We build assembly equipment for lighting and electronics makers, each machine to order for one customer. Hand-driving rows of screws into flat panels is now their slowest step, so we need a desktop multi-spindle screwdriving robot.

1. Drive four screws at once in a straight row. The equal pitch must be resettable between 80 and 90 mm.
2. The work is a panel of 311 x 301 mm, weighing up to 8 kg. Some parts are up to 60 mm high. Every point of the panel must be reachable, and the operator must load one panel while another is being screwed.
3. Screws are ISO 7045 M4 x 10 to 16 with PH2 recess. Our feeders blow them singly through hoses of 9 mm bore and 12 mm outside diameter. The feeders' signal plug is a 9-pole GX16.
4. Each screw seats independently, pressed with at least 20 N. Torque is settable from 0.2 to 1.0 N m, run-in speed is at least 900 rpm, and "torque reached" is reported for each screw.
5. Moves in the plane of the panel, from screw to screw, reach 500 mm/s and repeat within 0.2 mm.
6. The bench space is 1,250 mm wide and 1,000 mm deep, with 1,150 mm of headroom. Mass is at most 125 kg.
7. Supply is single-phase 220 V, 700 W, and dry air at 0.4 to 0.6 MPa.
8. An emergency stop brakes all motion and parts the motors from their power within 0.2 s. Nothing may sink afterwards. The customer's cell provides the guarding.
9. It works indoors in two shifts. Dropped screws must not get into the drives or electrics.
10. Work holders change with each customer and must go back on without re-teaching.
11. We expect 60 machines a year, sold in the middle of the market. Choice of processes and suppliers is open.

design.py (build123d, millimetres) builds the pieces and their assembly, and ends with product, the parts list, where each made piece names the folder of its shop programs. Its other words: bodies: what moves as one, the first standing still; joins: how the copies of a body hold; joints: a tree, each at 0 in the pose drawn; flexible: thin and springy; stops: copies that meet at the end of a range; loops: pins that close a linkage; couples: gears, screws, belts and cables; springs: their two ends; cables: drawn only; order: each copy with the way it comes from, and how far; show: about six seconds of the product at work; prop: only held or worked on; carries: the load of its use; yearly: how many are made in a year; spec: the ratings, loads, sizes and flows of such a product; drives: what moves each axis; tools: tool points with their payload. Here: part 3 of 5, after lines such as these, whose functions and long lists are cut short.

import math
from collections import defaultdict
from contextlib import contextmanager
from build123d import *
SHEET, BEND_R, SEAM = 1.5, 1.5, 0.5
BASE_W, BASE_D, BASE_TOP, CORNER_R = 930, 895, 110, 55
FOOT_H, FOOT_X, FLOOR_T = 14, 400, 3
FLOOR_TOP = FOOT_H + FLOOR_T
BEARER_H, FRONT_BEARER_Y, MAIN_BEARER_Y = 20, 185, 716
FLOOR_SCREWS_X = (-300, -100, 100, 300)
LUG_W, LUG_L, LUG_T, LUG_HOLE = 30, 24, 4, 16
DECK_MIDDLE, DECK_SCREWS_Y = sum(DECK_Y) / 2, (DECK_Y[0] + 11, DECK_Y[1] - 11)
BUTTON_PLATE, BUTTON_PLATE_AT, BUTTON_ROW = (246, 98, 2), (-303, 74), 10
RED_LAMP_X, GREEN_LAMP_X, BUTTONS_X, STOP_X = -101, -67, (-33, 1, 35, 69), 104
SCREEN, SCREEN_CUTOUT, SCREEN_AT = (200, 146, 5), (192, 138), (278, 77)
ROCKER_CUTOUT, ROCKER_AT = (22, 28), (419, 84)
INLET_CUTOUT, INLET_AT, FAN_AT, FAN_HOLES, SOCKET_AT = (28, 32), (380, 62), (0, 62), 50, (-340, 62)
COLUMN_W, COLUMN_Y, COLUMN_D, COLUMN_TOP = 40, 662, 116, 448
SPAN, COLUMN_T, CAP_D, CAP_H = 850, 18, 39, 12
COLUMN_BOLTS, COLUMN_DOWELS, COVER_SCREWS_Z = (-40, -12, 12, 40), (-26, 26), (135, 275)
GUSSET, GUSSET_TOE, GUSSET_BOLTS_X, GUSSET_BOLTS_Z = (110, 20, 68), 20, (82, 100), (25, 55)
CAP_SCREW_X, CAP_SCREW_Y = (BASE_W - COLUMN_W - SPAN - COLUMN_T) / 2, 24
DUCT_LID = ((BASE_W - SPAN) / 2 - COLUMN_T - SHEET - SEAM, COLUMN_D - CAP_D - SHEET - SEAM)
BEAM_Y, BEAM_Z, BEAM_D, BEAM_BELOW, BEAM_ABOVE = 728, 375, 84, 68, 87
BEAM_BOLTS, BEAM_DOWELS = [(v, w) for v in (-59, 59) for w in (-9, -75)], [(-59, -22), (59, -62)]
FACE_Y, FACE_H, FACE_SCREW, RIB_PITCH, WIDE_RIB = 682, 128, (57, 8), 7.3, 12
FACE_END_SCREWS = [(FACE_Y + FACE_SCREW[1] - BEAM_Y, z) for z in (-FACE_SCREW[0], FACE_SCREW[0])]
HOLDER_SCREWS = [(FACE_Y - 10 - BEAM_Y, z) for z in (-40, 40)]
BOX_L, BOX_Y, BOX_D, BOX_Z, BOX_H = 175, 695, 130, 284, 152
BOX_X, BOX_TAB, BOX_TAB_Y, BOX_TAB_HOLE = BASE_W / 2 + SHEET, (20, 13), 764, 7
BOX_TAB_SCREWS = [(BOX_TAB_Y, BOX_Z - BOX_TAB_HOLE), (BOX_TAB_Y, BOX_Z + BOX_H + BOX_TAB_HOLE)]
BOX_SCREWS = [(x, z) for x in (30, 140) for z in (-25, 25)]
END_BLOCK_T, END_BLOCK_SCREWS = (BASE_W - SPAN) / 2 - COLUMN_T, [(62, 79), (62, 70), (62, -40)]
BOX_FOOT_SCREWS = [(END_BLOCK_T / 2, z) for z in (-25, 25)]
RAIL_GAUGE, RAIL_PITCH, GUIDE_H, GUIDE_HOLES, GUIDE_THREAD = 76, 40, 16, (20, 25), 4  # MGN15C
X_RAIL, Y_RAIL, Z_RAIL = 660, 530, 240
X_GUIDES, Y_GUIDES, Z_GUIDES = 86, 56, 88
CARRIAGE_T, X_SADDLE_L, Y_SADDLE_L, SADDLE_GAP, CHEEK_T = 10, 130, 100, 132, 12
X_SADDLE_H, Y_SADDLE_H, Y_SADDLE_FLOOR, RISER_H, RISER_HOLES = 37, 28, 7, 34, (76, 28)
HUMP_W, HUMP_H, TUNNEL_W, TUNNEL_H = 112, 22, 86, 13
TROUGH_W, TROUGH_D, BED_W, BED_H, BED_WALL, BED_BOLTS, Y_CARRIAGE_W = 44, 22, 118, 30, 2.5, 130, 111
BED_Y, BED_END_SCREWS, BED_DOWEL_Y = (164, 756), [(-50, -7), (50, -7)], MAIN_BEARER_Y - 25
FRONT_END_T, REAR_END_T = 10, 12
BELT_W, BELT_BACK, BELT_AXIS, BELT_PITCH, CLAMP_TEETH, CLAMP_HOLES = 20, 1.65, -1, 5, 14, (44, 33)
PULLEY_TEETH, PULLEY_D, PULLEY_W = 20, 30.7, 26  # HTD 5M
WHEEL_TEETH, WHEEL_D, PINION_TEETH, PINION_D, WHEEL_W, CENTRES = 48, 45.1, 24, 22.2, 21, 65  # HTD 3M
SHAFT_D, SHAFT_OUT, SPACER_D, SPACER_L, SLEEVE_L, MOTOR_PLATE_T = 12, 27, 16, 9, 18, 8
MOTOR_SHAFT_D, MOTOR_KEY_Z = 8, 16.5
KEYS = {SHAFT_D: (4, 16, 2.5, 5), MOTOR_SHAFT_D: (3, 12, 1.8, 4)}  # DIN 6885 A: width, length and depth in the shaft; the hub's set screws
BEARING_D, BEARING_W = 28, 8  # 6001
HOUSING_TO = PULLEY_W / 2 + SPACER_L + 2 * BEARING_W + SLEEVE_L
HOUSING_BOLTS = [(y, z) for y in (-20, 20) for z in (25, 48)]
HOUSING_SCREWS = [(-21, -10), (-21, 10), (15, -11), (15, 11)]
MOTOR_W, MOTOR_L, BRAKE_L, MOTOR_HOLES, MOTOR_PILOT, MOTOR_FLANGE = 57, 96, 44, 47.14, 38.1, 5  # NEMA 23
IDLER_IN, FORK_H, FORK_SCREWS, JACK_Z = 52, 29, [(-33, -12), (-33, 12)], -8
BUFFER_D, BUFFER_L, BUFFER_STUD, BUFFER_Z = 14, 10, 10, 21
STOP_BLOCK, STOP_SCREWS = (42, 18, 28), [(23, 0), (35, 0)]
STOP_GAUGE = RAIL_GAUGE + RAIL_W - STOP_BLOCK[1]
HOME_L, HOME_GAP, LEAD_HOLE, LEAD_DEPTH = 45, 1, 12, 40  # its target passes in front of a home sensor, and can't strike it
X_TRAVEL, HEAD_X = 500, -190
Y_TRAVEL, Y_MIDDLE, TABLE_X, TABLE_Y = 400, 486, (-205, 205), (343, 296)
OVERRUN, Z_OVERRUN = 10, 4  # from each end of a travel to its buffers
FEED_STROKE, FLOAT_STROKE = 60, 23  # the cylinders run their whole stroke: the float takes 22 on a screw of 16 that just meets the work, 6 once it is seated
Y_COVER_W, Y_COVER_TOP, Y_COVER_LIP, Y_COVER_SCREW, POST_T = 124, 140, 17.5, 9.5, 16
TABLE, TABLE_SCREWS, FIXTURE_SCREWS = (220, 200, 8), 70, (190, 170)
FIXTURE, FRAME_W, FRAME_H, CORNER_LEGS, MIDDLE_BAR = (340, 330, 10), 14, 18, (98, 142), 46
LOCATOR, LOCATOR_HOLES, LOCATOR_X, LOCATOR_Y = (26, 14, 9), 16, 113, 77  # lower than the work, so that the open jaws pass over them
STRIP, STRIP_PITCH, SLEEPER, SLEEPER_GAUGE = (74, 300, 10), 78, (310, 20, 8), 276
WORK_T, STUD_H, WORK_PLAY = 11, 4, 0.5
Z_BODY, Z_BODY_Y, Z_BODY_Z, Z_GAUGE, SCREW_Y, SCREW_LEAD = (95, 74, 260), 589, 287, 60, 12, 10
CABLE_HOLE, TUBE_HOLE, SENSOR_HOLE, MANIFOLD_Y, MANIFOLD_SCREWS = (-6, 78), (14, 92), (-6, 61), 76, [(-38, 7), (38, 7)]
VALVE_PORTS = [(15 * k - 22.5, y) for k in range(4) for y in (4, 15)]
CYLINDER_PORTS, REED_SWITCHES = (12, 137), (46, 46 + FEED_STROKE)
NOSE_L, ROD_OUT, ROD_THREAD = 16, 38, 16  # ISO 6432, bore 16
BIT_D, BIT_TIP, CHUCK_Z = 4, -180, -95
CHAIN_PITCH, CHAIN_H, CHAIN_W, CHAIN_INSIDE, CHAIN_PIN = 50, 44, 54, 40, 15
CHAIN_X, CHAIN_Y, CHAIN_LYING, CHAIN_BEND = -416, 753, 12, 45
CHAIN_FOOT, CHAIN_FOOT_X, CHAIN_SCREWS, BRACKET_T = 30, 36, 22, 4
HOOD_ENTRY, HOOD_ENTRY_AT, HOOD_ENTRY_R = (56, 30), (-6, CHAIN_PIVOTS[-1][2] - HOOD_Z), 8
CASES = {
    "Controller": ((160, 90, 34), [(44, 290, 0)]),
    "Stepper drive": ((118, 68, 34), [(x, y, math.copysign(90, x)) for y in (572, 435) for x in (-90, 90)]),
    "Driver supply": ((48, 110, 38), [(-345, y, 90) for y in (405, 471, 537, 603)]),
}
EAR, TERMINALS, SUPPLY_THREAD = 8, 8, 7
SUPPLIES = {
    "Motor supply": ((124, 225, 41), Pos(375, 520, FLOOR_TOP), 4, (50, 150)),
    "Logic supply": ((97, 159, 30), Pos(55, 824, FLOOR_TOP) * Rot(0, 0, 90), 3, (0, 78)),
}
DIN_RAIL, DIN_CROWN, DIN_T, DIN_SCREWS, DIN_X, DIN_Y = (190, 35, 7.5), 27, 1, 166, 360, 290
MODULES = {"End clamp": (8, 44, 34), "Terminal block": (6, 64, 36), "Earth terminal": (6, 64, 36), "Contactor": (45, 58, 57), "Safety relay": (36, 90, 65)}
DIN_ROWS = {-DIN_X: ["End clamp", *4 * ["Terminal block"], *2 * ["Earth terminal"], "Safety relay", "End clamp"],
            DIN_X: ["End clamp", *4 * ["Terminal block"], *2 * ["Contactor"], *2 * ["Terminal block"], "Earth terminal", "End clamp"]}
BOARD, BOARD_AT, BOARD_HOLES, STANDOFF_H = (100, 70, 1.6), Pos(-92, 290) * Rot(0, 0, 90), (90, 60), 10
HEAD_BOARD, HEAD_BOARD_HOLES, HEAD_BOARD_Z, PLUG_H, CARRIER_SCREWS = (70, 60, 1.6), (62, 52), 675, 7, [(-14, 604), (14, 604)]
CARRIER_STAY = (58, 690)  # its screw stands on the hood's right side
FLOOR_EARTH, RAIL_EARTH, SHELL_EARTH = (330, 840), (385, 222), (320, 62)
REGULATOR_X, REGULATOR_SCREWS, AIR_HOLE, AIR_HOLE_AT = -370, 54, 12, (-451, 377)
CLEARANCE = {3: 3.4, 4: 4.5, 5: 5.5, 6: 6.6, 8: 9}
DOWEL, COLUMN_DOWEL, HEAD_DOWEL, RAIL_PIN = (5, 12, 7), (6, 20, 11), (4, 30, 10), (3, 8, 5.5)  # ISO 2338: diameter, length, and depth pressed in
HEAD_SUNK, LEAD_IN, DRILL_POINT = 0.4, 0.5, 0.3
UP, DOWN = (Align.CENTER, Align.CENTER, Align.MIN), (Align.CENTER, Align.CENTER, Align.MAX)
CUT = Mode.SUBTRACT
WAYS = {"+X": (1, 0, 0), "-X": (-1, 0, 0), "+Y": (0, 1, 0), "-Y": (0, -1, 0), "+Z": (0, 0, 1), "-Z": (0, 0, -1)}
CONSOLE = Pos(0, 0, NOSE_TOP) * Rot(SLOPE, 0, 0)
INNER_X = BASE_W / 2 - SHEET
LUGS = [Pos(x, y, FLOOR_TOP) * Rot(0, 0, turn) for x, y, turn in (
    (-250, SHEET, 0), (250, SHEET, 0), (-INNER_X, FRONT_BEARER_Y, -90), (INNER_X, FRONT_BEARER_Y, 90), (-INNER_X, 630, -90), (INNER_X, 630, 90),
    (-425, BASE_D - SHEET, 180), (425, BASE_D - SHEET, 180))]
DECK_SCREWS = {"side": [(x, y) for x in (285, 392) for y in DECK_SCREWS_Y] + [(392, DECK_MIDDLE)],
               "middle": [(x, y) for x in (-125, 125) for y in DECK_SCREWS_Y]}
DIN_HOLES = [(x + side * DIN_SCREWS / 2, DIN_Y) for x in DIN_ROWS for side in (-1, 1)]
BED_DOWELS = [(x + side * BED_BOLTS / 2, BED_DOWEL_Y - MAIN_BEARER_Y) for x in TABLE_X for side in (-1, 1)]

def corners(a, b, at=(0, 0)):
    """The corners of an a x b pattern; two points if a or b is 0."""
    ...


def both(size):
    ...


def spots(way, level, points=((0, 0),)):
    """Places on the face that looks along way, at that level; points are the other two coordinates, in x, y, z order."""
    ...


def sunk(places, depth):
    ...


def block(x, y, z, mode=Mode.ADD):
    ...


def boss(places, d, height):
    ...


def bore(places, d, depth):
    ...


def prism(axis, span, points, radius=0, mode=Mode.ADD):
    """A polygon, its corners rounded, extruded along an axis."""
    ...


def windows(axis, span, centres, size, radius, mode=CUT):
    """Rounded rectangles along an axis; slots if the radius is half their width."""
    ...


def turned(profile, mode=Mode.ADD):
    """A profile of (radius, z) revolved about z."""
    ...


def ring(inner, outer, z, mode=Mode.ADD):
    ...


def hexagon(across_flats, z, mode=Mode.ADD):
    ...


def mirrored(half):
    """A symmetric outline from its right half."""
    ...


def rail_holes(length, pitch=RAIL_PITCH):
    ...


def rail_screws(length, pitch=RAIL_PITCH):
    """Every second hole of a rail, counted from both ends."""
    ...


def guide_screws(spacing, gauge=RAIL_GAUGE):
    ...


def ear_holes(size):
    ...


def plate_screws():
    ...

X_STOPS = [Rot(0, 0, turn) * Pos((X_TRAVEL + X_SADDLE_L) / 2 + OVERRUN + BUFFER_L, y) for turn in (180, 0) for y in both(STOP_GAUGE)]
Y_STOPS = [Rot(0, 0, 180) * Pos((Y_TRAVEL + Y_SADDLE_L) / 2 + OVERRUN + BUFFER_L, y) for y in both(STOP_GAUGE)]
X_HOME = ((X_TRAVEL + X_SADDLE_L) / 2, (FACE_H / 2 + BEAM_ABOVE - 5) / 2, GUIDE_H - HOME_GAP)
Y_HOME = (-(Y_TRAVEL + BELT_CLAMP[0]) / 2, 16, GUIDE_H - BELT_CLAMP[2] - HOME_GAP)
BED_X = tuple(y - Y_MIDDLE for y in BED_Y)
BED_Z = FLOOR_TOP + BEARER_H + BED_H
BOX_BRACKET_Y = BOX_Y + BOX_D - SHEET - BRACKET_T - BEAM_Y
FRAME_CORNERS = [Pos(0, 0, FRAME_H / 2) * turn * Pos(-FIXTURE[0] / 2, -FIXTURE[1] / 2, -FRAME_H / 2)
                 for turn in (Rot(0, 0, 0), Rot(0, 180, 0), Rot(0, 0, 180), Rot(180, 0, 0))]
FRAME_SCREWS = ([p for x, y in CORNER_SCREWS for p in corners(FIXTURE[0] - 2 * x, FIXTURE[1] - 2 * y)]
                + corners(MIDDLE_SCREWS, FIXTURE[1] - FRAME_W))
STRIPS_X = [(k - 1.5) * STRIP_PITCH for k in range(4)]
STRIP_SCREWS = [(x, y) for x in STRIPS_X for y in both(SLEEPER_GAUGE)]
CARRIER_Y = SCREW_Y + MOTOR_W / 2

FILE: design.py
def make_driver_switch(height):
    with BuildPart() as switch:
        block((18, 21.5), both(14), (0, height))
        block((21.5, 23), both(8), (height / 2 - 3, height / 2 + 3))
    return switch.part


def make_driver_nose():
    """Collar and fluted torque nut."""
    with BuildPart() as nose:
        turned([(5.05, -89), (11, -89), (14.5, -84), (14.5, -66), (13.5, -65), (13.5, -51), (17, -51), (17.5, -42), (5.05, -42)])
        with Locations((0, 0, -76)), PolarLocations(15.3, 12):
            Cylinder(1.5, 24, mode=CUT)
        with Locations((0, -13.5, -58)), Locations(*[(0, 0, 2 * k - 5) for k in range(6)]):
            Box(6, 1, 0.5, mode=CUT)  # ticks of the torque scale
    return nose.part


def make_driver_spindle():
    """Chuck, clutch, planet carriers and armature as one; the 20:1 gearing is inside the unit"""
    with BuildPart() as spindle:
        turned([(0, CHUCK_Z), (4, CHUCK_Z), (5, CHUCK_Z + 1), (5, -41.9), (12, -41.9), (12, -20), (3, -20), (3, -16), (12, -16), (12, 8), (3, 8),
                (3, 16), (11, 16), (11, 66), (3, 66), (3, 77.9), (0, 77.9)])
        bore(spots("-Z", CHUCK_Z), BIT_D, 20)
        block((1, 3), both(4), (CHUCK_Z + 14, CHUCK_Z + 20))  # drives the bit's flat
        prism("Y", both(1.6), [(-2.2, CHUCK_Z + 8), (-1.6, CHUCK_Z + 9.5), (-1.6, CHUCK_Z + 10), (-2.2, CHUCK_Z + 10)])  # sprung catch
    return spindle.part


def make_bit():
    top = CHUCK_Z + 20
    with BuildPart() as bit:
        turned([(0, BIT_TIP), (0.6, BIT_TIP), (BIT_D / 2, BIT_TIP + 3), (BIT_D / 2, top), (0, top)])
        windows("Z", (BIT_TIP, BIT_TIP + 6), corners(3.8, 3.8), (3, 3), 0.3)
        block((1, 3), both(4), (top - 6, top), CUT)
        ring(BIT_D - 1, BIT_D, (CHUCK_Z + 8, CHUCK_Z + 10), CUT)
    return bit.part


def make_cylinder():
    """Pencil cylinder, bore 16, with nose and rod end to ISO 6432; its shoulder is at z = 0."""
    with BuildPart() as cylinder:
        turned([(3.05, -NOSE_L), (8, -NOSE_L), (8, 0), (10.5, 0), (10.5, 22), (8.8, 22), (8.8, 128), (10.5, 128), (10.5, 172), (0, 172),
                (0, 128), (8, 128), (8, 22), (3.05, 22)])
        for side in (-1, 1):
            block(both(22), (side * 6, side * 11), (148, 172), CUT)
        bore(spots("+Y", 6, [(0, 162)]), 6, 12)
        for z in CYLINDER_PORTS:
            block((9.5, 11), both(12), (z - 6, z + 6), CUT)
            bore(spots("+X", 9.5, [(0, z)]), 5, 5)
    return cylinder.part


def make_piston():
    with BuildPart() as piston:
        turned([(0, -ROD_OUT), (3, -ROD_OUT), (3, 22 + FEED_STROKE), (7.95, 22 + FEED_STROKE), (7.95, 128), (0, 128)])
    return piston.part


def make_reed_switch():
    with BuildPart() as switch:
        ring(17.6, 19, both(7))
        block(both(6), (-15, -9), both(24))
    return switch.part


def make_lead_flag():
    """A marker wrapped round a switch's lead, which runs along x."""
    with BuildPart() as flag:
        boss(spots("+X", -6), 3.3, 12)
        block(both(12), both(0.6), (-20, 0))
        bore(spots("+X", 6), 2.5, 12)
    return flag.part


def make_flow_valve():
    """Elbow throttle: thread along -z, push-in fitting along +y."""
    with BuildPart() as valve:
        turned([(0, -4), (2.5, -4), (2.5, 0), (4, 0), (4, 8), (5.5, 8), (5.5, 20), (4, 20), (4, 24), (1.5, 24), (1.5, 29), (3.5, 29), (3.5, 33), (0, 33)])
        hexagon(8, (0, 5))
        boss(spots("+Y", 0, [(0, 14)]), 9.5, 22)
    return valve.part


def make_valve_manifold():
    with BuildPart() as manifold:
        block(both(86), both(44), (0, 8))
        block(both(64), both(44), (8, 20))
        for k in range(4):
            block((15 * k - 28, 15 * k - 17), both(44), (20, 44))
        boss(spots("+Z", 44, VALVE_PORTS), 8, 8)
        boss(spots("+Z", 8, [(-38, -12)]), 10, 14)  # air inlet
        block((33, 43), (-22, -2), (8, 22))  # socket of the four coils
        bore(spots("+Z", 8, MANIFOLD_SCREWS), CLEARANCE[4], 8)
    return manifold.part


def make_regulator():
    """Filter-regulator with gauge, on its bracket"""
    with BuildPart() as regulator:
        block(both(66), (0, 2), (10, 46))
        block(both(40), (2, 44), both(36))
        boss(spots("+Z", 18, [(0, 24)]), 28, 40)
        boss(spots("-Z", -18, [(0, 24)]), 32, 48)
        boss(spots("+Y", 44), 38, 16)
        boss(spots("-X", -20, [(24, 0)]) + spots("+X", 20, [(24, 0)]), 14, 14)
        bore(spots("+Y", 2, corners(REGULATOR_SCREWS, 0, (0, 38))), CLEARANCE[4], 2)
    return regulator.part


# ---------------------------------------------------------------- bought drag chain
def chain_plates(x, inner_eye, outer_eye):
    """Both side plates from x[0] to x[1]; an eye keeps only its inner or its outer half, so that the links overlap."""
    r, inside, outside = CHAIN_H / 2, CHAIN_INSIDE / 2, CHAIN_W / 2
    middle = (inside + outside) / 2
    for side in (-1, 1):
        def between(a, b):
            return sorted((side * a, side * b))
        block(x, between(inside, outside), both(CHAIN_H))
        for at, way, kept, cleared in ((inner_eye, 1, between(inside, middle - 0.1), between(middle - 0.1, outside)),
                                       (outer_eye, -1, between(middle + 0.1, outside), between(inside, middle + 0.1))):
            if at is not None:
                boss(spots("+Y", kept[0], [(at, 0)]), CHAIN_H, kept[1] - kept[0])
                bore(spots("+Y", cleared[1], [(at, 0)]), CHAIN_H + 1, cleared[1] - cleared[0])
                prism("Y", cleared, [(at, 0), (at + way * 17, 14), (at + way * 10, r + 1), (at, r + 1)], mode=CUT)
                bore(spots("+Y", kept[1], [(at, 0)]), CHAIN_PIN + 0.2 * (way < 0), kept[1] - kept[0])


def make_chain_link():
    with BuildPart() as link:
        chain_plates((0, CHAIN_PITCH), 0, CHAIN_PITCH)
        for side in (-1, 1):
            block((CHAIN_PITCH / 2 - 8, CHAIN_PITCH / 2 + 8), both(CHAIN_INSIDE), (side * 17, side * CHAIN_H / 2))
    return link.part


def make_chain_anchor():
    x = -SPAN / 2 - COLUMN_T / 2 - CHAIN_X
    with BuildPart() as anchor:
        chain_plates((-56, 0), None, 0)
        block((x - 7.5, x + 7.5), both(CHAIN_INSIDE), (-CHAIN_H / 2, 4 - CHAIN_H / 2))
        bore(spots("-Z", -CHAIN_H / 2, corners(0, CHAIN_SCREWS, (x, 0))), CLEARANCE[4], 4)
        for y in both(CHAIN_W):
            windows("Y", (y - 2, y + 2), [(-39, 0)], (24, 34), 2)
    return anchor.part


def make_chain_end():
    with BuildPart() as end:
        chain_plates((0, CHAIN_PITCH), 0, None)
        block((CHAIN_FOOT_X - 12, CHAIN_FOOT_X + 12), both(CHAIN_W), (CHAIN_H / 2, CHAIN_FOOT))
        bore(spots("+Z", CHAIN_FOOT, corners(0, CHAIN_SCREWS, (CHAIN_FOOT_X, 0))), CLEARANCE[4], CHAIN_FOOT)
    return end.part


def make_chain_pin():
    """The yellow pivot of a link."""
    with BuildPart() as pin:
        Cylinder(CHAIN_PIN / 2, (CHAIN_W - CHAIN_INSIDE) / 2 + 0.4, align=UP)
    return pin.part


# ---------------------------------------------------------------- bought electrics
def finned_case(length, width, height):
    """The envelope of a bought unit, with a row of terminals on its input and its output side"""
    Box(length, width, height, align=UP)
    block(both(length - 8), both(width + 2 * TERMINALS), (2, 18))
    with Locations((0, 0, height)), GridLocations(12, 0, int(length / 12) - 1, 1):
        Box(5, width - 16, 3, align=DOWN, mode=CUT)


def make_case(length, width, height):
    """A unit that is screwed down by two flanges."""
    with BuildPart() as case:
        finned_case(length, width, height)
        block(both(length + 2 * EAR), both(24), (0, 2))
        bore(spots("+Z", 2, ear_holes((length, width))), CLEARANCE[3], 2)
    return case.part


def make_supply(name):
    size, _, m, holes = SUPPLIES[name]
    with BuildPart() as supply:
        finned_case(*size)
        bore(spots("-Z", 0, corners(*holes)), m, SUPPLY_THREAD)
    return supply.part


def make_din_rail():
    (length, width, height), crown = DIN_RAIL, DIN_CROWN / 2
    with BuildPart() as rail:
        prism("X", both(length), mirrored([(crown, 0), (crown, height - DIN_T), (width / 2, height - DIN_T), (width / 2, height), (crown - DIN_T, height), (crown - DIN_T, DIN_T)]))
        windows("Z", (0, DIN_T), corners(DIN_SCREWS, 0), (15, CLEARANCE[4]), CLEARANCE[4] / 2)
    return rail.part


def make_module(name):
    """Stands on a top-hat rail, with its foot hooked under both flanges and its terminals on the two shoulders."""
    (width, depth, height), edge = MODULES[name], DIN_RAIL[1] / 2
    with BuildPart() as module:
        prism("X", both(width), mirrored([(edge, 0), (edge, -DIN_T), (edge - 1.5, -DIN_T), (edge - 0.5, -4), (depth / 2, -4), (depth / 2, 0.8 * height),
                                          (depth / 4, 0.8 * height), (depth / 4, height)]))
        bore(spots("+Z", 0.8 * height, [(x, y) for x in rail_holes(width, 9) for y in both(0.75 * depth)]), 3.6, 5)
    return module.part


def make_interface_board():
    """Switches the four valves, the Z brake and the two lamps for the controller"""
    with BuildPart() as board:
        Box(*BOARD, align=UP)
        bore(spots("+Z", BOARD[2], corners(*BOARD_HOLES)), 3.2, BOARD[2])
    return board.part


def make_head_board():
    """A keyed socket for each switch and sensor of the head, for the Z brake, the valves and the multicore"""
    with BuildPart() as board:
        Box(*HEAD_BOARD, align=UP)
        bore(spots("+Z", HEAD_BOARD[2], corners(*HEAD_BOARD_HOLES)), 3.2, HEAD_BOARD[2])
    return board.part


SCREEN_CLIPS = [Pos(x, y, -12) * Rot(0, 0, 180 * (x < 0)) for x, y in corners(SCREEN_CUTOUT[0] - 1, 80)]


def make_touchscreen():
    w, h, t = SCREEN
    with BuildPart() as panel:
        windows("Z", (0, t), [(0, 0)], (w, h), 6, Mode.ADD)
        chamfer(panel.edges().group_by(Axis.Z)[-1], 1.5)
        windows("Z", (-28, 0), [(0, 0)], (SCREEN_CUTOUT[0] - 1, SCREEN_CUTOUT[1] - 1), 3, Mode.ADD)
        block(both(154), (-41, 45), (t - 1, t), CUT)
        with Locations(*SCREEN_CLIPS):
            Box(8, 10, 5, align=UP, mode=CUT)
    return panel.part


def make_display():
    with BuildPart() as display:
        block(both(154), (-41, 45), (0, 0.6))
    return display.part


def make_screen_clip():
    with BuildPart() as clip:
        block((-4, 11), both(10), (0, 5))
        bore(spots("+Z", 5, [(6, 0)]), 4, 5)
    return clip.part


def make_lamp(thread, lens):
    with BuildPart() as lamp:
        turned([(0, -26), (thread / 2, -26), (thread / 2, 0), (lens / 2, 0), (lens / 2, 4), (lens / 2 - 1, 4), (lens / 2 - 1, 11), (0, 11)])
        fillet(lamp.edges().group_by(Axis.Z)[-1], 2.5)
    return lamp.part


def make_push_button():
    with BuildPart() as button:
        turned([(0, -30), (9.5, -30), (9.5, 0), (12, 0), (12, 1.5), (10, 3), (8.5, 3), (8.5, 1.5), (8, 1.5), (8, 3.5), (0, 4)])
    return button.part


def make_stop_switch():
    with BuildPart() as switch:
        turned([(0, -38), (11, -38), (11, 0), (14, 0), (14, 6), (9, 8), (9, 12), (0, 12)])
    return switch.part


def make_stop_mushroom():
    with BuildPart() as mushroom:
        turned([(0, 12), (13, 12), (16.5, 15), (16.5, 26), (0, 26)])
        fillet(mushroom.edges().group_by(Axis.Z)[-1], 5)
    return mushroom.part


def snap_in_body(cutout, depth):
    """Flange, body and two sprung barbs of a part that snaps into the sheet."""
    w, h = cutout
    windows("Z", (0, 2), [(0, 0)], (w + 4, h + 4), 1.5, Mode.ADD)
    windows("Z", (-depth, 0), [(0, 0)], (w - 0.4, h - 0.4), 1, Mode.ADD)
    for side in (-1, 1):
        prism("X", both(8), [(side * (h / 2 - 0.3), -SHEET - 0.05), (side * (h / 2 + 0.5), -SHEET - 0.05), (side * (h / 2 - 0.3), -9)])
        block(both(w), (side * (h / 2 - 1.2), side * (h / 2 - 2.4)), (-14, 0), CUT)


def make_power_switch():
    with BuildPart() as switch:
        snap_in_body(ROCKER_CUTOUT, 28)
    return switch.part


def make_rocker():
    with BuildPart() as rocker:
        prism("X", both(18), [(-11, 2), (11, 2), (11, 3.5), (0, 4.5), (-10, 8)])
    return rocker.part


def make_mains_inlet():
    """IEC 60320 C14 with fuse drawer"""
    with BuildPart() as inlet:
        snap_in_body(INLET_CUTOUT, 26)
        prism("Z", (-14, 2), mirrored([(12, -4), (12, 7), (7, 12)]), mode=CUT)
        for x, y in ((-7, 2), (0, 6), (7, 2)):
            block((x - 1, x + 1), (y - 2, y + 2), (-14, -1))
    return inlet.part


def make_feeder_socket():
    with BuildPart() as socket:
        turned([(0, -14), (8, -14), (8, 0), (9.5, 0), (9.5, 2), (8, 2), (8, 8), (6.5, 8), (6.5, -2), (0, -2)])
    return socket.part


def make_fan():
    with BuildPart() as fan:
        windows("Z", (-15, 0), [(0, 0)], (60, 60), 4, Mode.ADD)
        bore(spots("+Z", 0), 57, 15)
        boss(spots("+Z", -15), 26, 14)
        with Locations((0, 0, -8)), PolarLocations(20.5, 7):
            Box(17, 12, 1, rotation=(40, 0, 0))
        bore(spots("+Z", 0, corners(FAN_HOLES, FAN_HOLES)), 4.3, 15)
    return fan.part


def make_hood_grommet():
    """Lines the hood's cable entry"""
    with BuildPart() as grommet:
        for y, more, mode in (((0, 1.5), 3, Mode.ADD), ((-SHEET, 0), 0, Mode.ADD), ((-SHEET - 1.5, -SHEET), 0.8, Mode.ADD), ((-SHEET - 1.5, 1.5), -1.5, CUT)):
            windows("Y", y, [(0, 0)], [size + 2 * more for size in HOOD_ENTRY], HOOD_ENTRY_R + more, mode)
    return grommet.part


def make_air_line_grommet():
    r = AIR_HOLE / 2
    with BuildPart() as grommet:
        turned([(r - 1.5, 1.5), (r + 1.5, 1.5), (r + 1.5, 0), (r, 0), (r, -SHEET), (r + 0.8, -SHEET), (r + 0.8, -SHEET - 1.5), (r - 1.5, -SHEET - 1.5)])
    return grommet.part


def make_earth_tag():
    with BuildPart() as tag:
        Cylinder(4.5, 1, align=UP)
        block((3, 16), both(4), (0, 1))
        block((8, 16), both(4), (1, 4))
        bore(spots("+Z", 1), 4.3, 1)
    return tag.part


def make_work_panel():
    """The work: a studded module with coupling tabs on two edges."""
    w, d = FIXTURE[0] - 2 * (FRAME_W + WORK_PLAY), FIXTURE[1] - 2 * (FRAME_W + WORK_PLAY)
    with BuildPart() as panel:
        Box(w, d, WORK_T, align=UP)
        windows("Z", (WORK_T, 21), [(39 * k - 136, d / 2 - 6) for k in range(8)], (14, 11), 3, Mode.ADD)
        windows("Z", (WORK_T, 21), [(5 - w / 2, 46 * k - 125) for k in range(6)], (10, 14), 3, Mode.ADD)
        windows("Z", (16, 21), [(-w / 2, 46 * k - 125) for k in range(6)], (20, 14), 3, Mode.ADD)
        with Locations((0, 0, WORK_T)), GridLocations(19.5, 23, 15, 12):
            Cylinder(6, STUD_H, align=UP)
    return panel.part


# ---------------------------------------------------------------- where each copy sits, in the order of assembly
PLACES, BODIES, JOINS, JOINTS, STOPS, COUPLES, SPRINGS, DRIVES, TOOLS = defaultdict(list), defaultdict(list), [], [], [], [], [], [], []
ORDER = []
BENCHES = [ORDER]
HERE = Location()


def toward(frame, way):
    return [round(c, 6) for c in (frame * Pos(*WAYS[way])).position - frame.position]


def point(frame, *xyz):
    return [round(c, 4) for c in (frame * Pos(*xyz or (0, 0, 0))).position]


def copies(name, places, body):
    names = []
    for at in places if isinstance(places, list) else [places]:
        PLACES[name].append(at)
        names.append(f"{name}-{len(PLACES[name])}")
    BODIES[body] += names
    return names


def step(names, frame, way, travel):
    BENCHES[-1].append({"put": names, "from": toward(frame, way), "travel": travel} if BENCHES[-1] else {"put": names})


def put(name, places, body="frame", way="+Z", travel=120):
    """Copies of a piece; each comes in along one of its own axes."""
    places = places if isinstance(places, list) else [places]
    names, ways = copies(name, places, body), defaultdict(list)
    for copy, at in zip(names, places):
        ways[tuple(toward(at, way))].append((copy, at))
    for alike in ways.values():
        step([copy for copy, _ in alike], alike[0][1], way, travel)
    return names if len(names) > 1 else names[0]


def cap_screws(m, length, places, body="frame", flush=True):
    return put(f"Cap screw M{m}x{length}", sunk(places, (m + HEAD_SUNK) * flush), body, travel=length + 12)


def button_screws(m, length, places, body="frame"):
    return put(f"Button screw M{m}x{length}", places, body, travel=length + 12)


def on(frame, way, level, points=((0, 0),)):
    return [frame * at for at in spots(way, level, points)]


def join(kind, first, *others):
    JOINS.extend([other, first, kind] for other in others)


def dowels(seated_in, places, body="frame", dowel=DOWEL):
    d, length, depth = dowel
    join("press", seated_in, *put(f"Dowel {d}x{length}", sunk(places, depth), body, travel=length + 12))


def joint(name, kind, parent, child, frame, way, **more):
    JOINTS.append({"name": name, "type": kind, "on": parent, "moves": child, "at": point(frame), "axis": toward(frame, way), **more})


def stop(name, at, *between):
    STOPS.append({"joint": name, "at": at, "between": list(between)})


@contextmanager
def group(name, frame=HERE, way="+Z", travel=150, path=None):
    """What is built aside and then brought in as one, straight or along a path."""
    BENCHES.append([])
    yield
    steps = BENCHES.pop()
    BENCHES[-1] += [{"group": name, "steps": steps}, {"put": ["@" + name], **({"path": path} if path else {"from": toward(frame, way), "travel": travel})}]


def bearing(size, at, fixed, turning, way="+Z"):
    outer, inner = copies(f"Bearing {size} outer ring", at, fixed) + copies(f"Bearing {size} inner ring", at, turning)
    step([outer, inner], at, way, 120)
    return outer, inner


def screw_rail(frame, holes, level, length, body, blocks, shift):
    """First the screws that lie open, then the others with the blocks pushed along the rail."""
    hidden = [x for x in holes if any(abs(x - at) < 27 for at in blocks.values())]
    for xs in ([x for x in holes if x not in hidden], hidden):
        cap_screws(3, length, on(frame, "+Z", level, [(x, 0) for x in xs]), body, flush=False)
    BENCHES[-1][-1]["aside"] = {name: [shift * c for c in toward(frame, "+X")] for name in blocks}


def guides(rail, length, gauge, frame, at, spacing, fixed, moving):
    stations = [at + x for x in both(spacing)]
    for line in (frame * Pos(0, y) for y in both(gauge)):
        blocks = copies("Guide block", [line * Pos(x, 0) for x in stations], moving)
        step(copies(rail, line, fixed) + blocks, frame, "+Z", 60)
        screw_rail(line, rail_screws(length), 5.5, 12, fixed, dict(zip(blocks, stations)), max(-at, RAIL_PITCH))


def stop_blocks(frame, places):
    places, buffers = [frame * at for at in places], []
    for at in places:
        with group(f"stop {len(PLACES['Stop block']) + 1}", frame):
            put("Stop block", at)
            buffers.append(put("Buffer", on(at, "-X", 0, [(0, BUFFER_Z)])))
    cap_screws(5, 30, [p for at in places for p in on(at, "+Z", STOP_BLOCK[2], STOP_SCREWS)])
    return buffers

def home_sensor(face, nut_seat, way, body="frame"):
    put("Home sensor", face, body, way, HOME_L + 12)
    put("Sensor nut", nut_seat, body, travel=30)


def keyed_pulley(name, at, shaft, body, way="+Z"):
    height, _, depth, m = KEYS[shaft]
    pulley = put(name, at, body, way, 40)
    put(f"Set screw M{m}x{m}", on(at, "+Y", shaft / 2 - depth + height + m) + on(at, "+X", shaft / 2 + m), body, travel=30)
    return pulley


def fit_key(shaft, at, body):
    width, length, depth, _ = KEYS[shaft]
    put(f"Key {width}x{length}", at * Pos(0, shaft / 2 - depth), body, "+Y", 20)


def across(frame, x):
    """On a pulley's axis, z toward the motor plate."""
    return frame * Pos(x, 0, BELT_AXIS) * Rot(90, 0, 0)


def idler(axis, frame, x):
    with group(f"{axis} idler", frame):
        fork = put("Idler fork", frame * Pos(x, 0))
        wheel, races = copies("Idler", across(frame, x), f"{axis} idler") + copies("Idler races", across(frame, x) * Pos(0, 0, -PULLEY_W / 2 - 1), "frame")
        step([wheel, races], frame, "+X", 60)
        join("press", fork, put("Idler pin", across(frame, x) * Pos(0, 0, -20)))
    cap_screws(6, 35, on(frame * Pos(x, 0), "+Z", FORK_H - TROUGH_D, FORK_SCREWS), flush=False)
    joint(f"{axis} idler", "hinge", "frame", f"{axis} idler", across(frame, x), "-Z")
    return wheel


def belt_drive(axis, frame, x):
    """Stepper, 2:1 belt and drive shaft with the pulley of the travel belt."""
    at, shaft_body, rotor_body = across(frame, x), f"{axis} shaft", f"{axis} rotor"
    inner_seat, belt_z, plate_top = PULLEY_W / 2 + SPACER_L, HOUSING_TO + SPACER_L + WHEEL_W / 2, HOUSING_TO + MOTOR_PLATE_T
    motor_at, motor_screws = at * Pos(CENTRES, 0, HOUSING_TO), corners(MOTOR_HOLES, MOTOR_HOLES, (CENTRES, 0))
    with group(f"{axis} drive", frame, "+X"):
        shaft = put("Drive shaft", at * Pos(0, 0, -PULLEY_W / 2), shaft_body)
        first = bearing(6001, at * Pos(0, 0, inner_seat), "frame", shaft_body)
        put("Bearing sleeve", at * Pos(0, 0, inner_seat + BEARING_W), shaft_body)
        put("Outer sleeve", at * Pos(0, 0, inner_seat + BEARING_W))
        second = bearing(6001, at * Pos(0, 0, HOUSING_TO - BEARING_W), "frame", shaft_body)
        join("press", shaft, first[1], second[1])  # k5, drawn at the nominal size
        put("Bearing housing", at, way="-Z")
        put("Motor plate", at * Pos(0, 0, HOUSING_TO))
        cap_screws(4, 12, on(at, "+Z", plate_top, HOUSING_SCREWS))
        fit_key(SHAFT_D, at, shaft_body)
        pulley = keyed_pulley("Drive pulley", at, SHAFT_D, shaft_body, "-Z")
        put("Spacer", at * Pos(0, 0, HOUSING_TO), shaft_body)
        fit_key(SHAFT_D, at * Pos(0, 0, belt_z), shaft_body)
        wheel = keyed_pulley("Reduction wheel", at * Pos(0, 0, belt_z), SHAFT_D, shaft_body)
    cap_screws(5, 50, on(at, "+X", 20, HOUSING_BOLTS))
    motor = copies("Motor", motor_at, "frame") + copies("Motor rotor", motor_at, rotor_body)
    step(motor, at, "-Z", 60)
    cap_screws(4, 20, on(at, "+Z", plate_top, motor_screws), flush=False)
    put("Nut M4", on(at, "-Z", HOUSING_TO - MOTOR_FLANGE, motor_screws))
    fit_key(MOTOR_SHAFT_D, motor_at * Pos(0, 0, MOTOR_KEY_Z), rotor_body)
    pinion = keyed_pulley("Motor pinion", at * Pos(CENTRES, 0, belt_z), MOTOR_SHAFT_D, rotor_body)
    belt = copies("Reduction belt", at * Pos(0, 0, belt_z), "frame")
    BENCHES[-1].append({"put": belt, "in_place": "wound"})  # an endless belt that goes on together with the pinion
    joint(shaft_body, "hinge", "frame", shaft_body, at * Pos(0, 0, (inner_seat + HOUSING_TO) / 2), "-Z")
    joint(rotor_body, "hinge", "frame", rotor_body, motor_at, "-Z")
    DRIVES.append({"joint": axis, "by": motor, "rated": 150, "peak": 240, "speed": 600})  # 1.2 N m at 720 rpm, 2 N m at rest; 50 mm a motor turn
    return pulley, {"follows": rotor_body, "drive": shaft_body, "ratio": WHEEL_TEETH / PINION_TEETH, "between": [pinion, wheel], "belt": belt[0]}


def carriage(axis, frame, at, name, spacing, belt_name, idler_x, idler_wheel, drive):
    (pulley, reduction), seat_at = drive, frame * Pos(at, 0, GUIDE_H)
    with group(f"{axis} carriage", frame):
        plate, clamp = put(name, seat_at, axis), put("Belt clamp", seat_at, axis, "-Z")
        cap_screws(4, 12, on(seat_at, "+Z", CARRIAGE_T, corners(*CLAMP_HOLES)), axis)
    cap_screws(3, 10, on(seat_at, "+Z", CARRIAGE_T, guide_screws(spacing)), axis)
    belt = copies(belt_name, across(frame, idler_x), "frame")
    BENCHES[-1].append({"put": belt, "in_place": "threaded"})
    COUPLES.extend([{"follows": f"{axis} shaft", "drive": axis, "ratio": 360 / (PULLEY_TEETH * BELT_PITCH), "between": [pulley, clamp], "belt": belt[0]},
                    {"follows": f"{axis} idler", "drive": f"{axis} shaft", "ratio": 1, "between": [idler_wheel, pulley], "belt": belt[0]}, reduction])
    return plate


def travel_joint(axis, frame, at, travel, plate, buffers, parent="frame", child=None):
    ends = [end - at for end in both(travel)]
    joint(axis, "slide", parent, child or axis, frame * Pos(at, 0, 7), "+X", range=ends)
    for end, buffer in zip(ends, buffers):
        stop(axis, end, plate, buffer)


X_FRAME = Pos(0, BEAM_Y, BEAM_Z) * Rot(90, 0, 0)
Y_FRAMES = [Pos(x, Y_MIDDLE, BED_Z) * Rot(0, 0, 90) for x in TABLE_X]
X_PULLEYS = (IDLER_IN - SPAN / 2, SPAN / 2 + COLUMN_T + SHAFT_OUT)
Y_PULLEYS = (BED_X[0] + IDLER_IN, BED_X[1] + REAR_END_T + SHAFT_OUT)


def earth_stud(sheet, outside, thickness):
    """The toothed washer bites through coat or oxide into the sheet."""
    join("press", sheet, put("Earth stud", outside, way="-Z", travel=20))
    for name, z in (("Toothed washer", 0), ("Earth tag", 0.5), ("Nut M4", 1.5)):
        put(name, outside * Pos(0, 0, thickness + z), travel=20)


def row_places(x):
    """Where the middle of each module stands along its rail."""
    widths = [MODULES[name][0] for name in DIN_ROWS[x]]
    return [x + sum(widths[:k]) + (width - sum(widths)) / 2 for k, width in enumerate(widths)]


def build_din_rail(n, x):
    with group(f"din rail {n}"):
        rail = put("DIN rail", Pos(x, DIN_Y, FLOOR_TOP))
        row = [put(name, Pos(at, DIN_Y, FLOOR_TOP + DIN_RAIL[2]), way="+X", travel=DIN_RAIL[0]) for name, at in zip(DIN_ROWS[x], row_places(x))]
        join("clamp", rail, row[0], row[-1])


def build_chassis():
    bearers = (FRONT_BEARER_Y, MAIN_BEARER_Y)
    floor = put("Floor", Pos(0, 0, FLOOR_TOP))
    join("press", floor, *put("Standoff", on(BOARD_AT, "+Z", FOOT_H, corners(*BOARD_HOLES)), way="-Z", travel=30))
    join("press", floor, *put("Clinch nut M4", spots("-Z", FOOT_H, DIN_HOLES), travel=20))
    put("Front bearer", Pos(0, FRONT_BEARER_Y, FLOOR_TOP))
    main = put("Main bearer", Pos(0, MAIN_BEARER_Y, FLOOR_TOP))
    dowels(main, on(Pos(0, MAIN_BEARER_Y), "+Z", FLOOR_TOP + BEARER_H, BED_DOWELS))
    for way, x in zip(("-X", "+X"), both(SPAN)):
        dowels(main, spots(way, x, [(MAIN_BEARER_Y + y, FLOOR_TOP + BEARER_H / 2) for y in COLUMN_DOWELS]), dowel=COLUMN_DOWEL)
    button_screws(4, 10, spots("-Z", FOOT_H, [(x, y) for x in FLOOR_SCREWS_X for y in bearers]))
    put("Foot", [Pos(x, y) for x in (-FOOT_X, FOOT_X) for y in bearers], way="-Z", travel=40)
    for name, (size, places) in CASES.items():
        places = [Pos(x, y, FLOOR_TOP) * Rot(0, 0, turn) for x, y, turn in places]
        put(name, places)
        button_screws(3, 5, [p for at in places for p in on(at, "+Z", 2, ear_holes(size))])
    for name, (_, at, m, holes) in SUPPLIES.items():
        put(name, at)
        button_screws(m, 8, on(at, "-Z", -FLOOR_T, corners(*holes)))
    for n, x in enumerate(DIN_ROWS, 1):
        build_din_rail(n, x)
    button_screws(4, 8, spots("+Z", FLOOR_TOP + DIN_T, DIN_HOLES))
    put("Interface board", BOARD_AT * Pos(0, 0, FOOT_H + STANDOFF_H))
    button_screws(3, 5, on(BOARD_AT, "+Z", FOOT_H + STANDOFF_H + BOARD[2], corners(*BOARD_HOLES)))
    for at in (FLOOR_EARTH, RAIL_EARTH):
        earth_stud(floor, Pos(*at, FOOT_H), FLOOR_T)


def build_y_unit(axis, frame, at):
    front, rear = BED_X[0] - FRONT_END_T, BED_X[1] + REAR_END_T
    with group(f"{axis} unit"):
        put("Y bed", frame)
        guides("Y rail", Y_RAIL, RAIL_GAUGE, frame, at, Y_GUIDES, "frame", axis)
        front_buffers = stop_blocks(frame, Y_STOPS)
        home_sensor(frame * Pos(*Y_HOME), on(frame, "-Z", -BED_H, [Y_HOME[:2]]), "-Z")
        wheel = idler(axis, frame, Y_PULLEYS[0])
        put("Y front end", frame * Pos(front, 0), way="-X")
        cap_screws(5, 20, on(frame, "-X", front, BED_END_SCREWS), flush=False)
        cap_screws(5, 30, on(frame, "-X", front, [(0, JACK_Z)]), flush=False)
        put("Y rear end", frame * Pos(BED_X[1], 0), way="+X")
        cap_screws(5, 16, on(frame, "+X", rear, BED_END_SCREWS))
        rear_buffers = put("Buffer", on(frame, "-X", BED_X[1], corners(STOP_GAUGE, 0, (0, BUFFER_Z))), travel=15)
        plate = carriage(axis, frame, at, "Y carriage", Y_GUIDES, "Y belt", Y_PULLEYS[0], wheel, belt_drive(axis, frame, Y_PULLEYS[1]))
    cap_screws(5, 14, on(frame, "+Z", 5 - BED_H, [p for y in (FRONT_BEARER_Y, MAIN_BEARER_Y) for p in corners(0, BED_BOLTS, (y - Y_MIDDLE, 0))]), flush=False)
    travel_joint(axis, frame, at, Y_TRAVEL + 2 * OVERRUN, plate, (front_buffers[0], rear_buffers[0]))


def build_shell():
    plate_at, screen_at, wall = CONSOLE * Pos(*BUTTON_PLATE_AT), CONSOLE * Pos(*SCREEN_AT), Pos(0, BASE_D) * Rot(-90, 0, 180)
    with group("shell", travel=200):
        top = put("Base top", Pos(0, 0, BASE_TOP))
        under_top = spots("-Z", BASE_TOP - SHEET, DECK_SCREWS["middle"] + mirrored(DECK_SCREWS["side"])) + on(plate_at, "-Z", -SHEET, plate_screws())
        join("press", top, *put("Clinch nut M3", under_top, travel=20))
        front, rear = put("Front skirt", Pos(0, 0, FOOT_H), way="-Z"), put("Rear skirt", Pos(0, BASE_D, FOOT_H), way="-Z")
        lugs = put("Lug", LUGS, way="-Z")
        join("weld", top, front, rear)  # TIG, ground flush
        join("weld", front, *lugs[:-2])
        join("weld", rear, *lugs[-2:])
        put("Y cover post", [frame * Pos(BASE_D - POST_T - Y_MIDDLE, 0) for frame in Y_FRAMES])
        button_screws(4, 10, spots("-Z", BASE_TOP - SHEET, [p for x in TABLE_X for p in corners(50, 0, (x, BASE_D - 10))]))
        with group("button panel", CONSOLE):
            put("Button plate", plate_at)
            for name, xs, m in (("Red lamp", [RED_LAMP_X], 10), ("Green lamp", [GREEN_LAMP_X], 16), ("Push button", BUTTONS_X, 19), ("Stop switch", [STOP_X], 22)):
                seats = on(plate_at, "+Z", BUTTON_PLATE[2], [(x, BUTTON_ROW) for x in xs])
                step(copies(name, seats, "frame") + (copies("Stop mushroom", seats, "frame") if m == 22 else []), CONSOLE, "+Z", 60)
                put(f"Panel nut M{m}", on(plate_at, "-Z", 0, [(x, BUTTON_ROW) for x in xs]), travel=60)
        button_screws(3, 5, on(plate_at, "+Z", BUTTON_PLATE[2], plate_screws()))
        step(copies("Touchscreen", screen_at, "frame") + copies("Display", screen_at * Pos(0, 0, SCREEN[2] - 1), "frame"), CONSOLE, "+Z", 80)
        put("Screen clip", [screen_at * at for at in SCREEN_CLIPS], way="+X", travel=8)
        cap_screws(4, 12, [screen_at * at * spots("-Z", -SHEET, [(6, 0)])[0] for at in SCREEN_CLIPS], flush=False)
        switch = copies("Power switch", CONSOLE * Pos(*ROCKER_AT), "frame") + copies("Rocker", CONSOLE * Pos(*ROCKER_AT), "frame")
        step(switch, CONSOLE, "+Z", 60)
        join("snap", top, switch[0])
        join("snap", rear, put("Mains inlet", wall * Pos(-INLET_AT[0], INLET_AT[1]), travel=60))
        put("Feeder socket", spots("+Y", BASE_D, [SOCKET_AT]), travel=40)
        put("Panel nut M16", spots("-Y", BASE_D - SHEET, [SOCKET_AT]), travel=30)
        put("Fan", spots("+Y", BASE_D - SHEET, [FAN_AT]), way="-Z", travel=60)
        button_screws(4, 20, spots("+Y", BASE_D, corners(FAN_HOLES, FAN_HOLES, FAN_AT)))
        put("Nut M4", spots("-Y", BASE_D - SHEET - 15, corners(FAN_HOLES, FAN_HOLES, FAN_AT)), travel=20)
        earth_stud(rear, Pos(SHELL_EARTH[0], BASE_D, SHELL_EARTH[1]) * Rot(90, 0, 0), SHEET)
    button_screws(4, 8, [at * spots("-Z", -FLOOR_T, [(0, LUG_HOLE)])[0] for at in LUGS])


def build_decks():
    """The toothed washer under each screw cuts through the coat, and earths the sheet through its clinch nut."""
    screws = DECK_SCREWS["middle"] + mirrored(DECK_SCREWS["side"])
    put("Middle deck", Pos(0, 0, BASE_TOP), way="+Y", travel=BASE_D)
    step(copies("Side deck", [Pos(0, 2 * DECK_MIDDLE, BASE_TOP) * Rot(0, 0, 180), Pos(0, 0, BASE_TOP)], "frame"), HERE, "+Y", BASE_D)
    put("Toothed washer M3", spots("+Z", BASE_TOP + SHEET, screws), travel=20)
    button_screws(3, 8, spots("+Z", BASE_TOP + SHEET + 0.4, screws))


SADDLE_Z = BED_Z + GUIDE_H + CARRIAGE_T + RISER_H - TUNNEL_H
FIXTURE_TOP = SADDLE_Z + Y_SADDLE_H + TABLE[2] + FIXTURE[2]


def build_table(axis, x, y, loaded):
    saddle_at, table_at, top = Pos(x, y, SADDLE_Z) * Rot(0, 0, 90), Pos(x, y, SADDLE_Z + Y_SADDLE_H), Pos(x, y, FIXTURE_TOP)
    cover_y = BED_Y[0] - FRONT_END_T
    for n, u in enumerate(both(RISER_HOLES[0]), 1):
        with group(f"{axis} riser {n}"):
            at = saddle_at * Pos(u, 0, TUNNEL_H - RISER_H)
            dowels(put("Riser", at, axis), on(at, "-Z", 0) + on(at, "+Z", RISER_H), axis)
    dowels(put("Y saddle", saddle_at, axis), on(saddle_at, "+Z", Y_SADDLE_H, corners(0, SADDLE_GAP + CHEEK_T)), axis)
    cap_screws(5, 45, on(saddle_at, "+Z", HUMP_H, corners(*RISER_HOLES)), axis)
    put("Y cover", Pos(x, cover_y, Y_COVER_TOP))
    for way, side in zip(("-X", "+X"), both(Y_COVER_W)):
        button_screws(3, 8, spots(way, x + side, [(at, Y_COVER_TOP - Y_COVER_SCREW) for at in (cover_y + FRONT_END_T / 2, BASE_D - POST_T / 2)]))
    table = put("Table", table_at, axis)
    cap_screws(4, 12, on(table_at, "+Z", TABLE[2], corners(SADDLE_GAP + CHEEK_T, TABLE_SCREWS)), axis)
    join("press", table, *put("Fixture dowel", on(table_at, "+Z", 0, corners(FIXTURE_SCREWS[0], 0)), axis))
    with group(f"{axis} fixture"):
        plate = put("Fixture plate", top, axis)
        step(copies("Frame corner", [top * at for at in FRAME_CORNERS], axis), HERE, "+Z", 60)
        put("Frame bar", [top * Pos(*p) for p in corners(0, FIXTURE[1] - FRAME_W)], axis)
        cap_screws(4, 16, on(top, "-Z", -FIXTURE[2], FRAME_SCREWS), axis)
        locators = [top * Pos(a, b, FRAME_H) for a in (-LOCATOR_X, 0, LOCATOR_X) for b in both(FIXTURE[1] - FRAME_W)]
        locators += [top * Pos(*p, FRAME_H) * Rot(0, 0, 90) for p in corners(FIXTURE[0] - FRAME_W, 2 * LOCATOR_Y)]
        blocks = put("Locating block", locators, axis)
        cap_screws(3, 14, [p for at in locators for p in on(at, "+Z", LOCATOR[2], corners(LOCATOR_HOLES, 0))], axis)
        for k in (0, 2, 4, 8, 9):  # the three at the front and the two at the right
            plunger = put("Ball plunger", on(locators[k], "+Y", LOCATOR[1] / 2 + WORK_PLAY, [(0, LOCATOR[2] / 2)]), axis, "-Z", 30)
            join("glue", blocks[k], plunger)  # threadlocker
    cap_screws(5, 12, on(top, "+Z", 0, corners(*FIXTURE_SCREWS)), axis)
    put("Sleeper", [top * Pos(0, b) for b in both(SLEEPER_GAUGE)], axis)
    strips = put("Ribbed strip", [top * Pos(a, 0, SLEEPER[2]) for a in STRIPS_X], axis)
    put("Countersunk screw M3x25", on(top, "+Z", SLEEPER[2] + STRIP[2], STRIP_SCREWS), axis, travel=50)
    if loaded:
        panel = put("Work panel", top * Pos(-WORK_PLAY / 2, WORK_PLAY / 2, SLEEPER[2] + STRIP[2]), axis)  # as laid in: the operator then pushes it to the left and rear blocks, and the plungers keep it there
        for strip in strips:
            join("rests", strip, panel)
    TOOLS.append({"on": plate, "at": point(top, 0, 0, FRAME_H), "payload_kg": 8})


def build_column(name, way, side):
    outer, gusset_at = side * (SPAN / 2 + COLUMN_T), Pos(side * SPAN / 2, MAIN_BEARER_Y, FLOOR_TOP + BEARER_H) * Rot(0, 0, 90 + 90 * side)
    with group(name.lower(), way=way, travel=200):
        put(name, Pos(side * SPAN / 2, BEAM_Y, BEAM_Z))
        put("Gusset", gusset_at, way="+X")
        cap_screws(8, 25, on(gusset_at, "-X", -COLUMN_T, [(0, z) for z in GUSSET_BOLTS_Z]))
    cap_screws(8, 25, spots(way, outer, [(MAIN_BEARER_Y + y, FLOOR_TOP + BEARER_H / 2) for y in COLUMN_BOLTS]))
    ORDER.append({"put": copies("Cap screw M8x35", on(gusset_at, "+Z", GUSSET_TOE, [(x, 0) for x in GUSSET_BOLTS_X]), "frame"), "path": [[0, 0, 120], [0, -150, 0]]})


def build_bridge():
    outer = SPAN / 2 + COLUMN_T
    left, right = Pos(-outer, BEAM_Y, BEAM_Z), Pos(outer, BEAM_Y, BEAM_Z)
    build_column("Left column", "-X", -1)
    with group("beam", way="+X", travel=30):
        dowels(put("Beam", X_FRAME), on(X_FRAME, "-X", -SPAN / 2, BEAM_DOWELS) + on(X_FRAME, "+X", SPAN / 2, BEAM_DOWELS), dowel=COLUMN_DOWEL)
        home_sensor(X_FRAME * Pos(*X_HOME), X_FRAME * Pos(*X_HOME[:2]), "+Z")
        guides("X rail", X_RAIL, RAIL_GAUGE, X_FRAME, HEAD_X, X_GUIDES, "frame", "x")
        buffers = stop_blocks(X_FRAME, X_STOPS)
        wheel = idler("x", X_FRAME, X_PULLEYS[0])
        put("Regulator", Pos(REGULATOR_X, BEAM_Y + BEAM_D, BEAM_Z), way="+Y")
        button_screws(4, 6, spots("+Y", BEAM_Y + BEAM_D + 2, corners(REGULATOR_SCREWS, 0, (REGULATOR_X, BEAM_Z + 38))))
    cap_screws(8, 25, on(X_FRAME, "-X", -outer, BEAM_BOLTS))
    build_column("Right column", "+X", 1)
    cap_screws(8, 25, on(X_FRAME, "+X", outer, BEAM_BOLTS))
    cap_screws(5, 30, on(X_FRAME, "-X", -outer, [(0, JACK_Z)]))
    plate = carriage("x", X_FRAME, HEAD_X, "X saddle", X_GUIDES, "X belt", X_PULLEYS[0], wheel, belt_drive("x", X_FRAME, X_PULLEYS[1]))
    travel_joint("x", X_FRAME, HEAD_X, X_TRAVEL + 2 * OVERRUN, plate, buffers[::2])
    with group("ribbed cover", way="-X", travel=SPAN + 50):
        put("Beam face", X_FRAME * Pos(0, 0, BEAM_Y - FACE_Y))
        put("Face holder", left, way="-X")
        cap_screws(4, 12, on(left, "-X", -BRACKET_T, FACE_END_SCREWS), flush=False)
    cap_screws(4, 12, on(left, "-X", -BRACKET_T, HOLDER_SCREWS), flush=False)
    cap_screws(4, 25, on(right, "+X", 0, FACE_END_SCREWS))
    join("glue", "Left column-1", put("Duct comb", Pos(0, 0, COLUMN_TOP), way="-X"))  # contact adhesive
    put("Left column cover", Pos(-BASE_W / 2, COLUMN_Y), way="-X")
    put("Air line grommet", spots("+Y", COLUMN_Y + COLUMN_D, [AIR_HOLE_AT]), travel=20)
    with group("right jacket", way="+X"):
        cover = put("Right column cover", Pos(BASE_W / 2, COLUMN_Y))
        join("press", cover, *put("Clinch nut M4", spots("-X", INNER_X, BOX_TAB_SCREWS), travel=60))
        join("weld", cover, put("Duct lid", Pos(INNER_X - DUCT_LID[0] / 2, COLUMN_Y + COLUMN_D - SHEET - DUCT_LID[1] / 2, COLUMN_TOP + CAP_H)))
    button_screws(4, 10, spots("+Y", COLUMN_Y + COLUMN_D, [(x, z) for x in both(SPAN + COLUMN_T) for z in COVER_SCREWS_Z]))
    put("Column cap", [Pos(x, COLUMN_Y, COLUMN_TOP) for x in both(BASE_W - COLUMN_W)])
    cap_screws(3, 14, spots("+Z", COLUMN_TOP + CAP_H, corners(SPAN + COLUMN_T, 0, (0, COLUMN_Y + CAP_SCREW_Y))))
    put("Beam end block", right, way="+X")
    cap_screws(4, 25, on(right, "+X", END_BLOCK_T, END_BLOCK_SCREWS))
    put("Box bracket", right * Pos(0, BOX_BRACKET_Y), way="+Y")
    cap_screws(5, 14, on(right, "+Y", BOX_BRACKET_Y + BRACKET_T, BOX_FOOT_SCREWS), flush=False)
    with group("motor box", way="+X", travel=250):
        box = put("Motor box", Pos(BOX_X, BOX_Y, BOX_Z))
        tabs = [Pos(BASE_W / 2, BOX_TAB_Y, z) * Rot(turn, 90, 0) for z, turn in ((BOX_Z, -90), (BOX_Z + BOX_H, 90))]
        join("weld", box, put("Motor box end", Pos(BOX_X, BOX_Y, BOX_Z), way="+Y", travel=160), *put("Box tab", tabs, way="-Z", travel=20))
    button_screws(4, 6, spots("+X", BOX_X, BOX_TAB_SCREWS))
    button_screws(4, 6, spots("+Y", BOX_Y + BOX_D, [(BOX_X + x, BEAM_Z + z) for x, z in BOX_SCREWS]))


def z_level(z, y=0):
    return Pos(HEAD_X, Z_BODY_Y + y, z)


HEAD_BOARD_AT = z_level(HEAD_BOARD_Z, CARRIER_Y + STANDOFF_H) * Rot(-90, 0, 180)


def build_head_board():
    with group("head board", way="+Y"):
        carrier = put("Board carrier", z_level(0), "x")
        join("press", carrier, *put("Standoff", on(HEAD_BOARD_AT, "+Z", -STANDOFF_H, corners(*HEAD_BOARD_HOLES)), "x", "-Z", 30),
             put("Clinch nut M3", on(z_level(0), "-X", Z_BODY[0] / 2 - SHEET, [CARRIER_STAY]), "x", travel=20))
        put("Head board", HEAD_BOARD_AT, "x")
        button_screws(3, 5, on(HEAD_BOARD_AT, "+Z", HEAD_BOARD[2], corners(*HEAD_BOARD_HOLES)), "x")
    button_screws(3, 8, on(z_level(0), "+Y", CARRIER_Y + SHEET, CARRIER_SCREWS), "x")
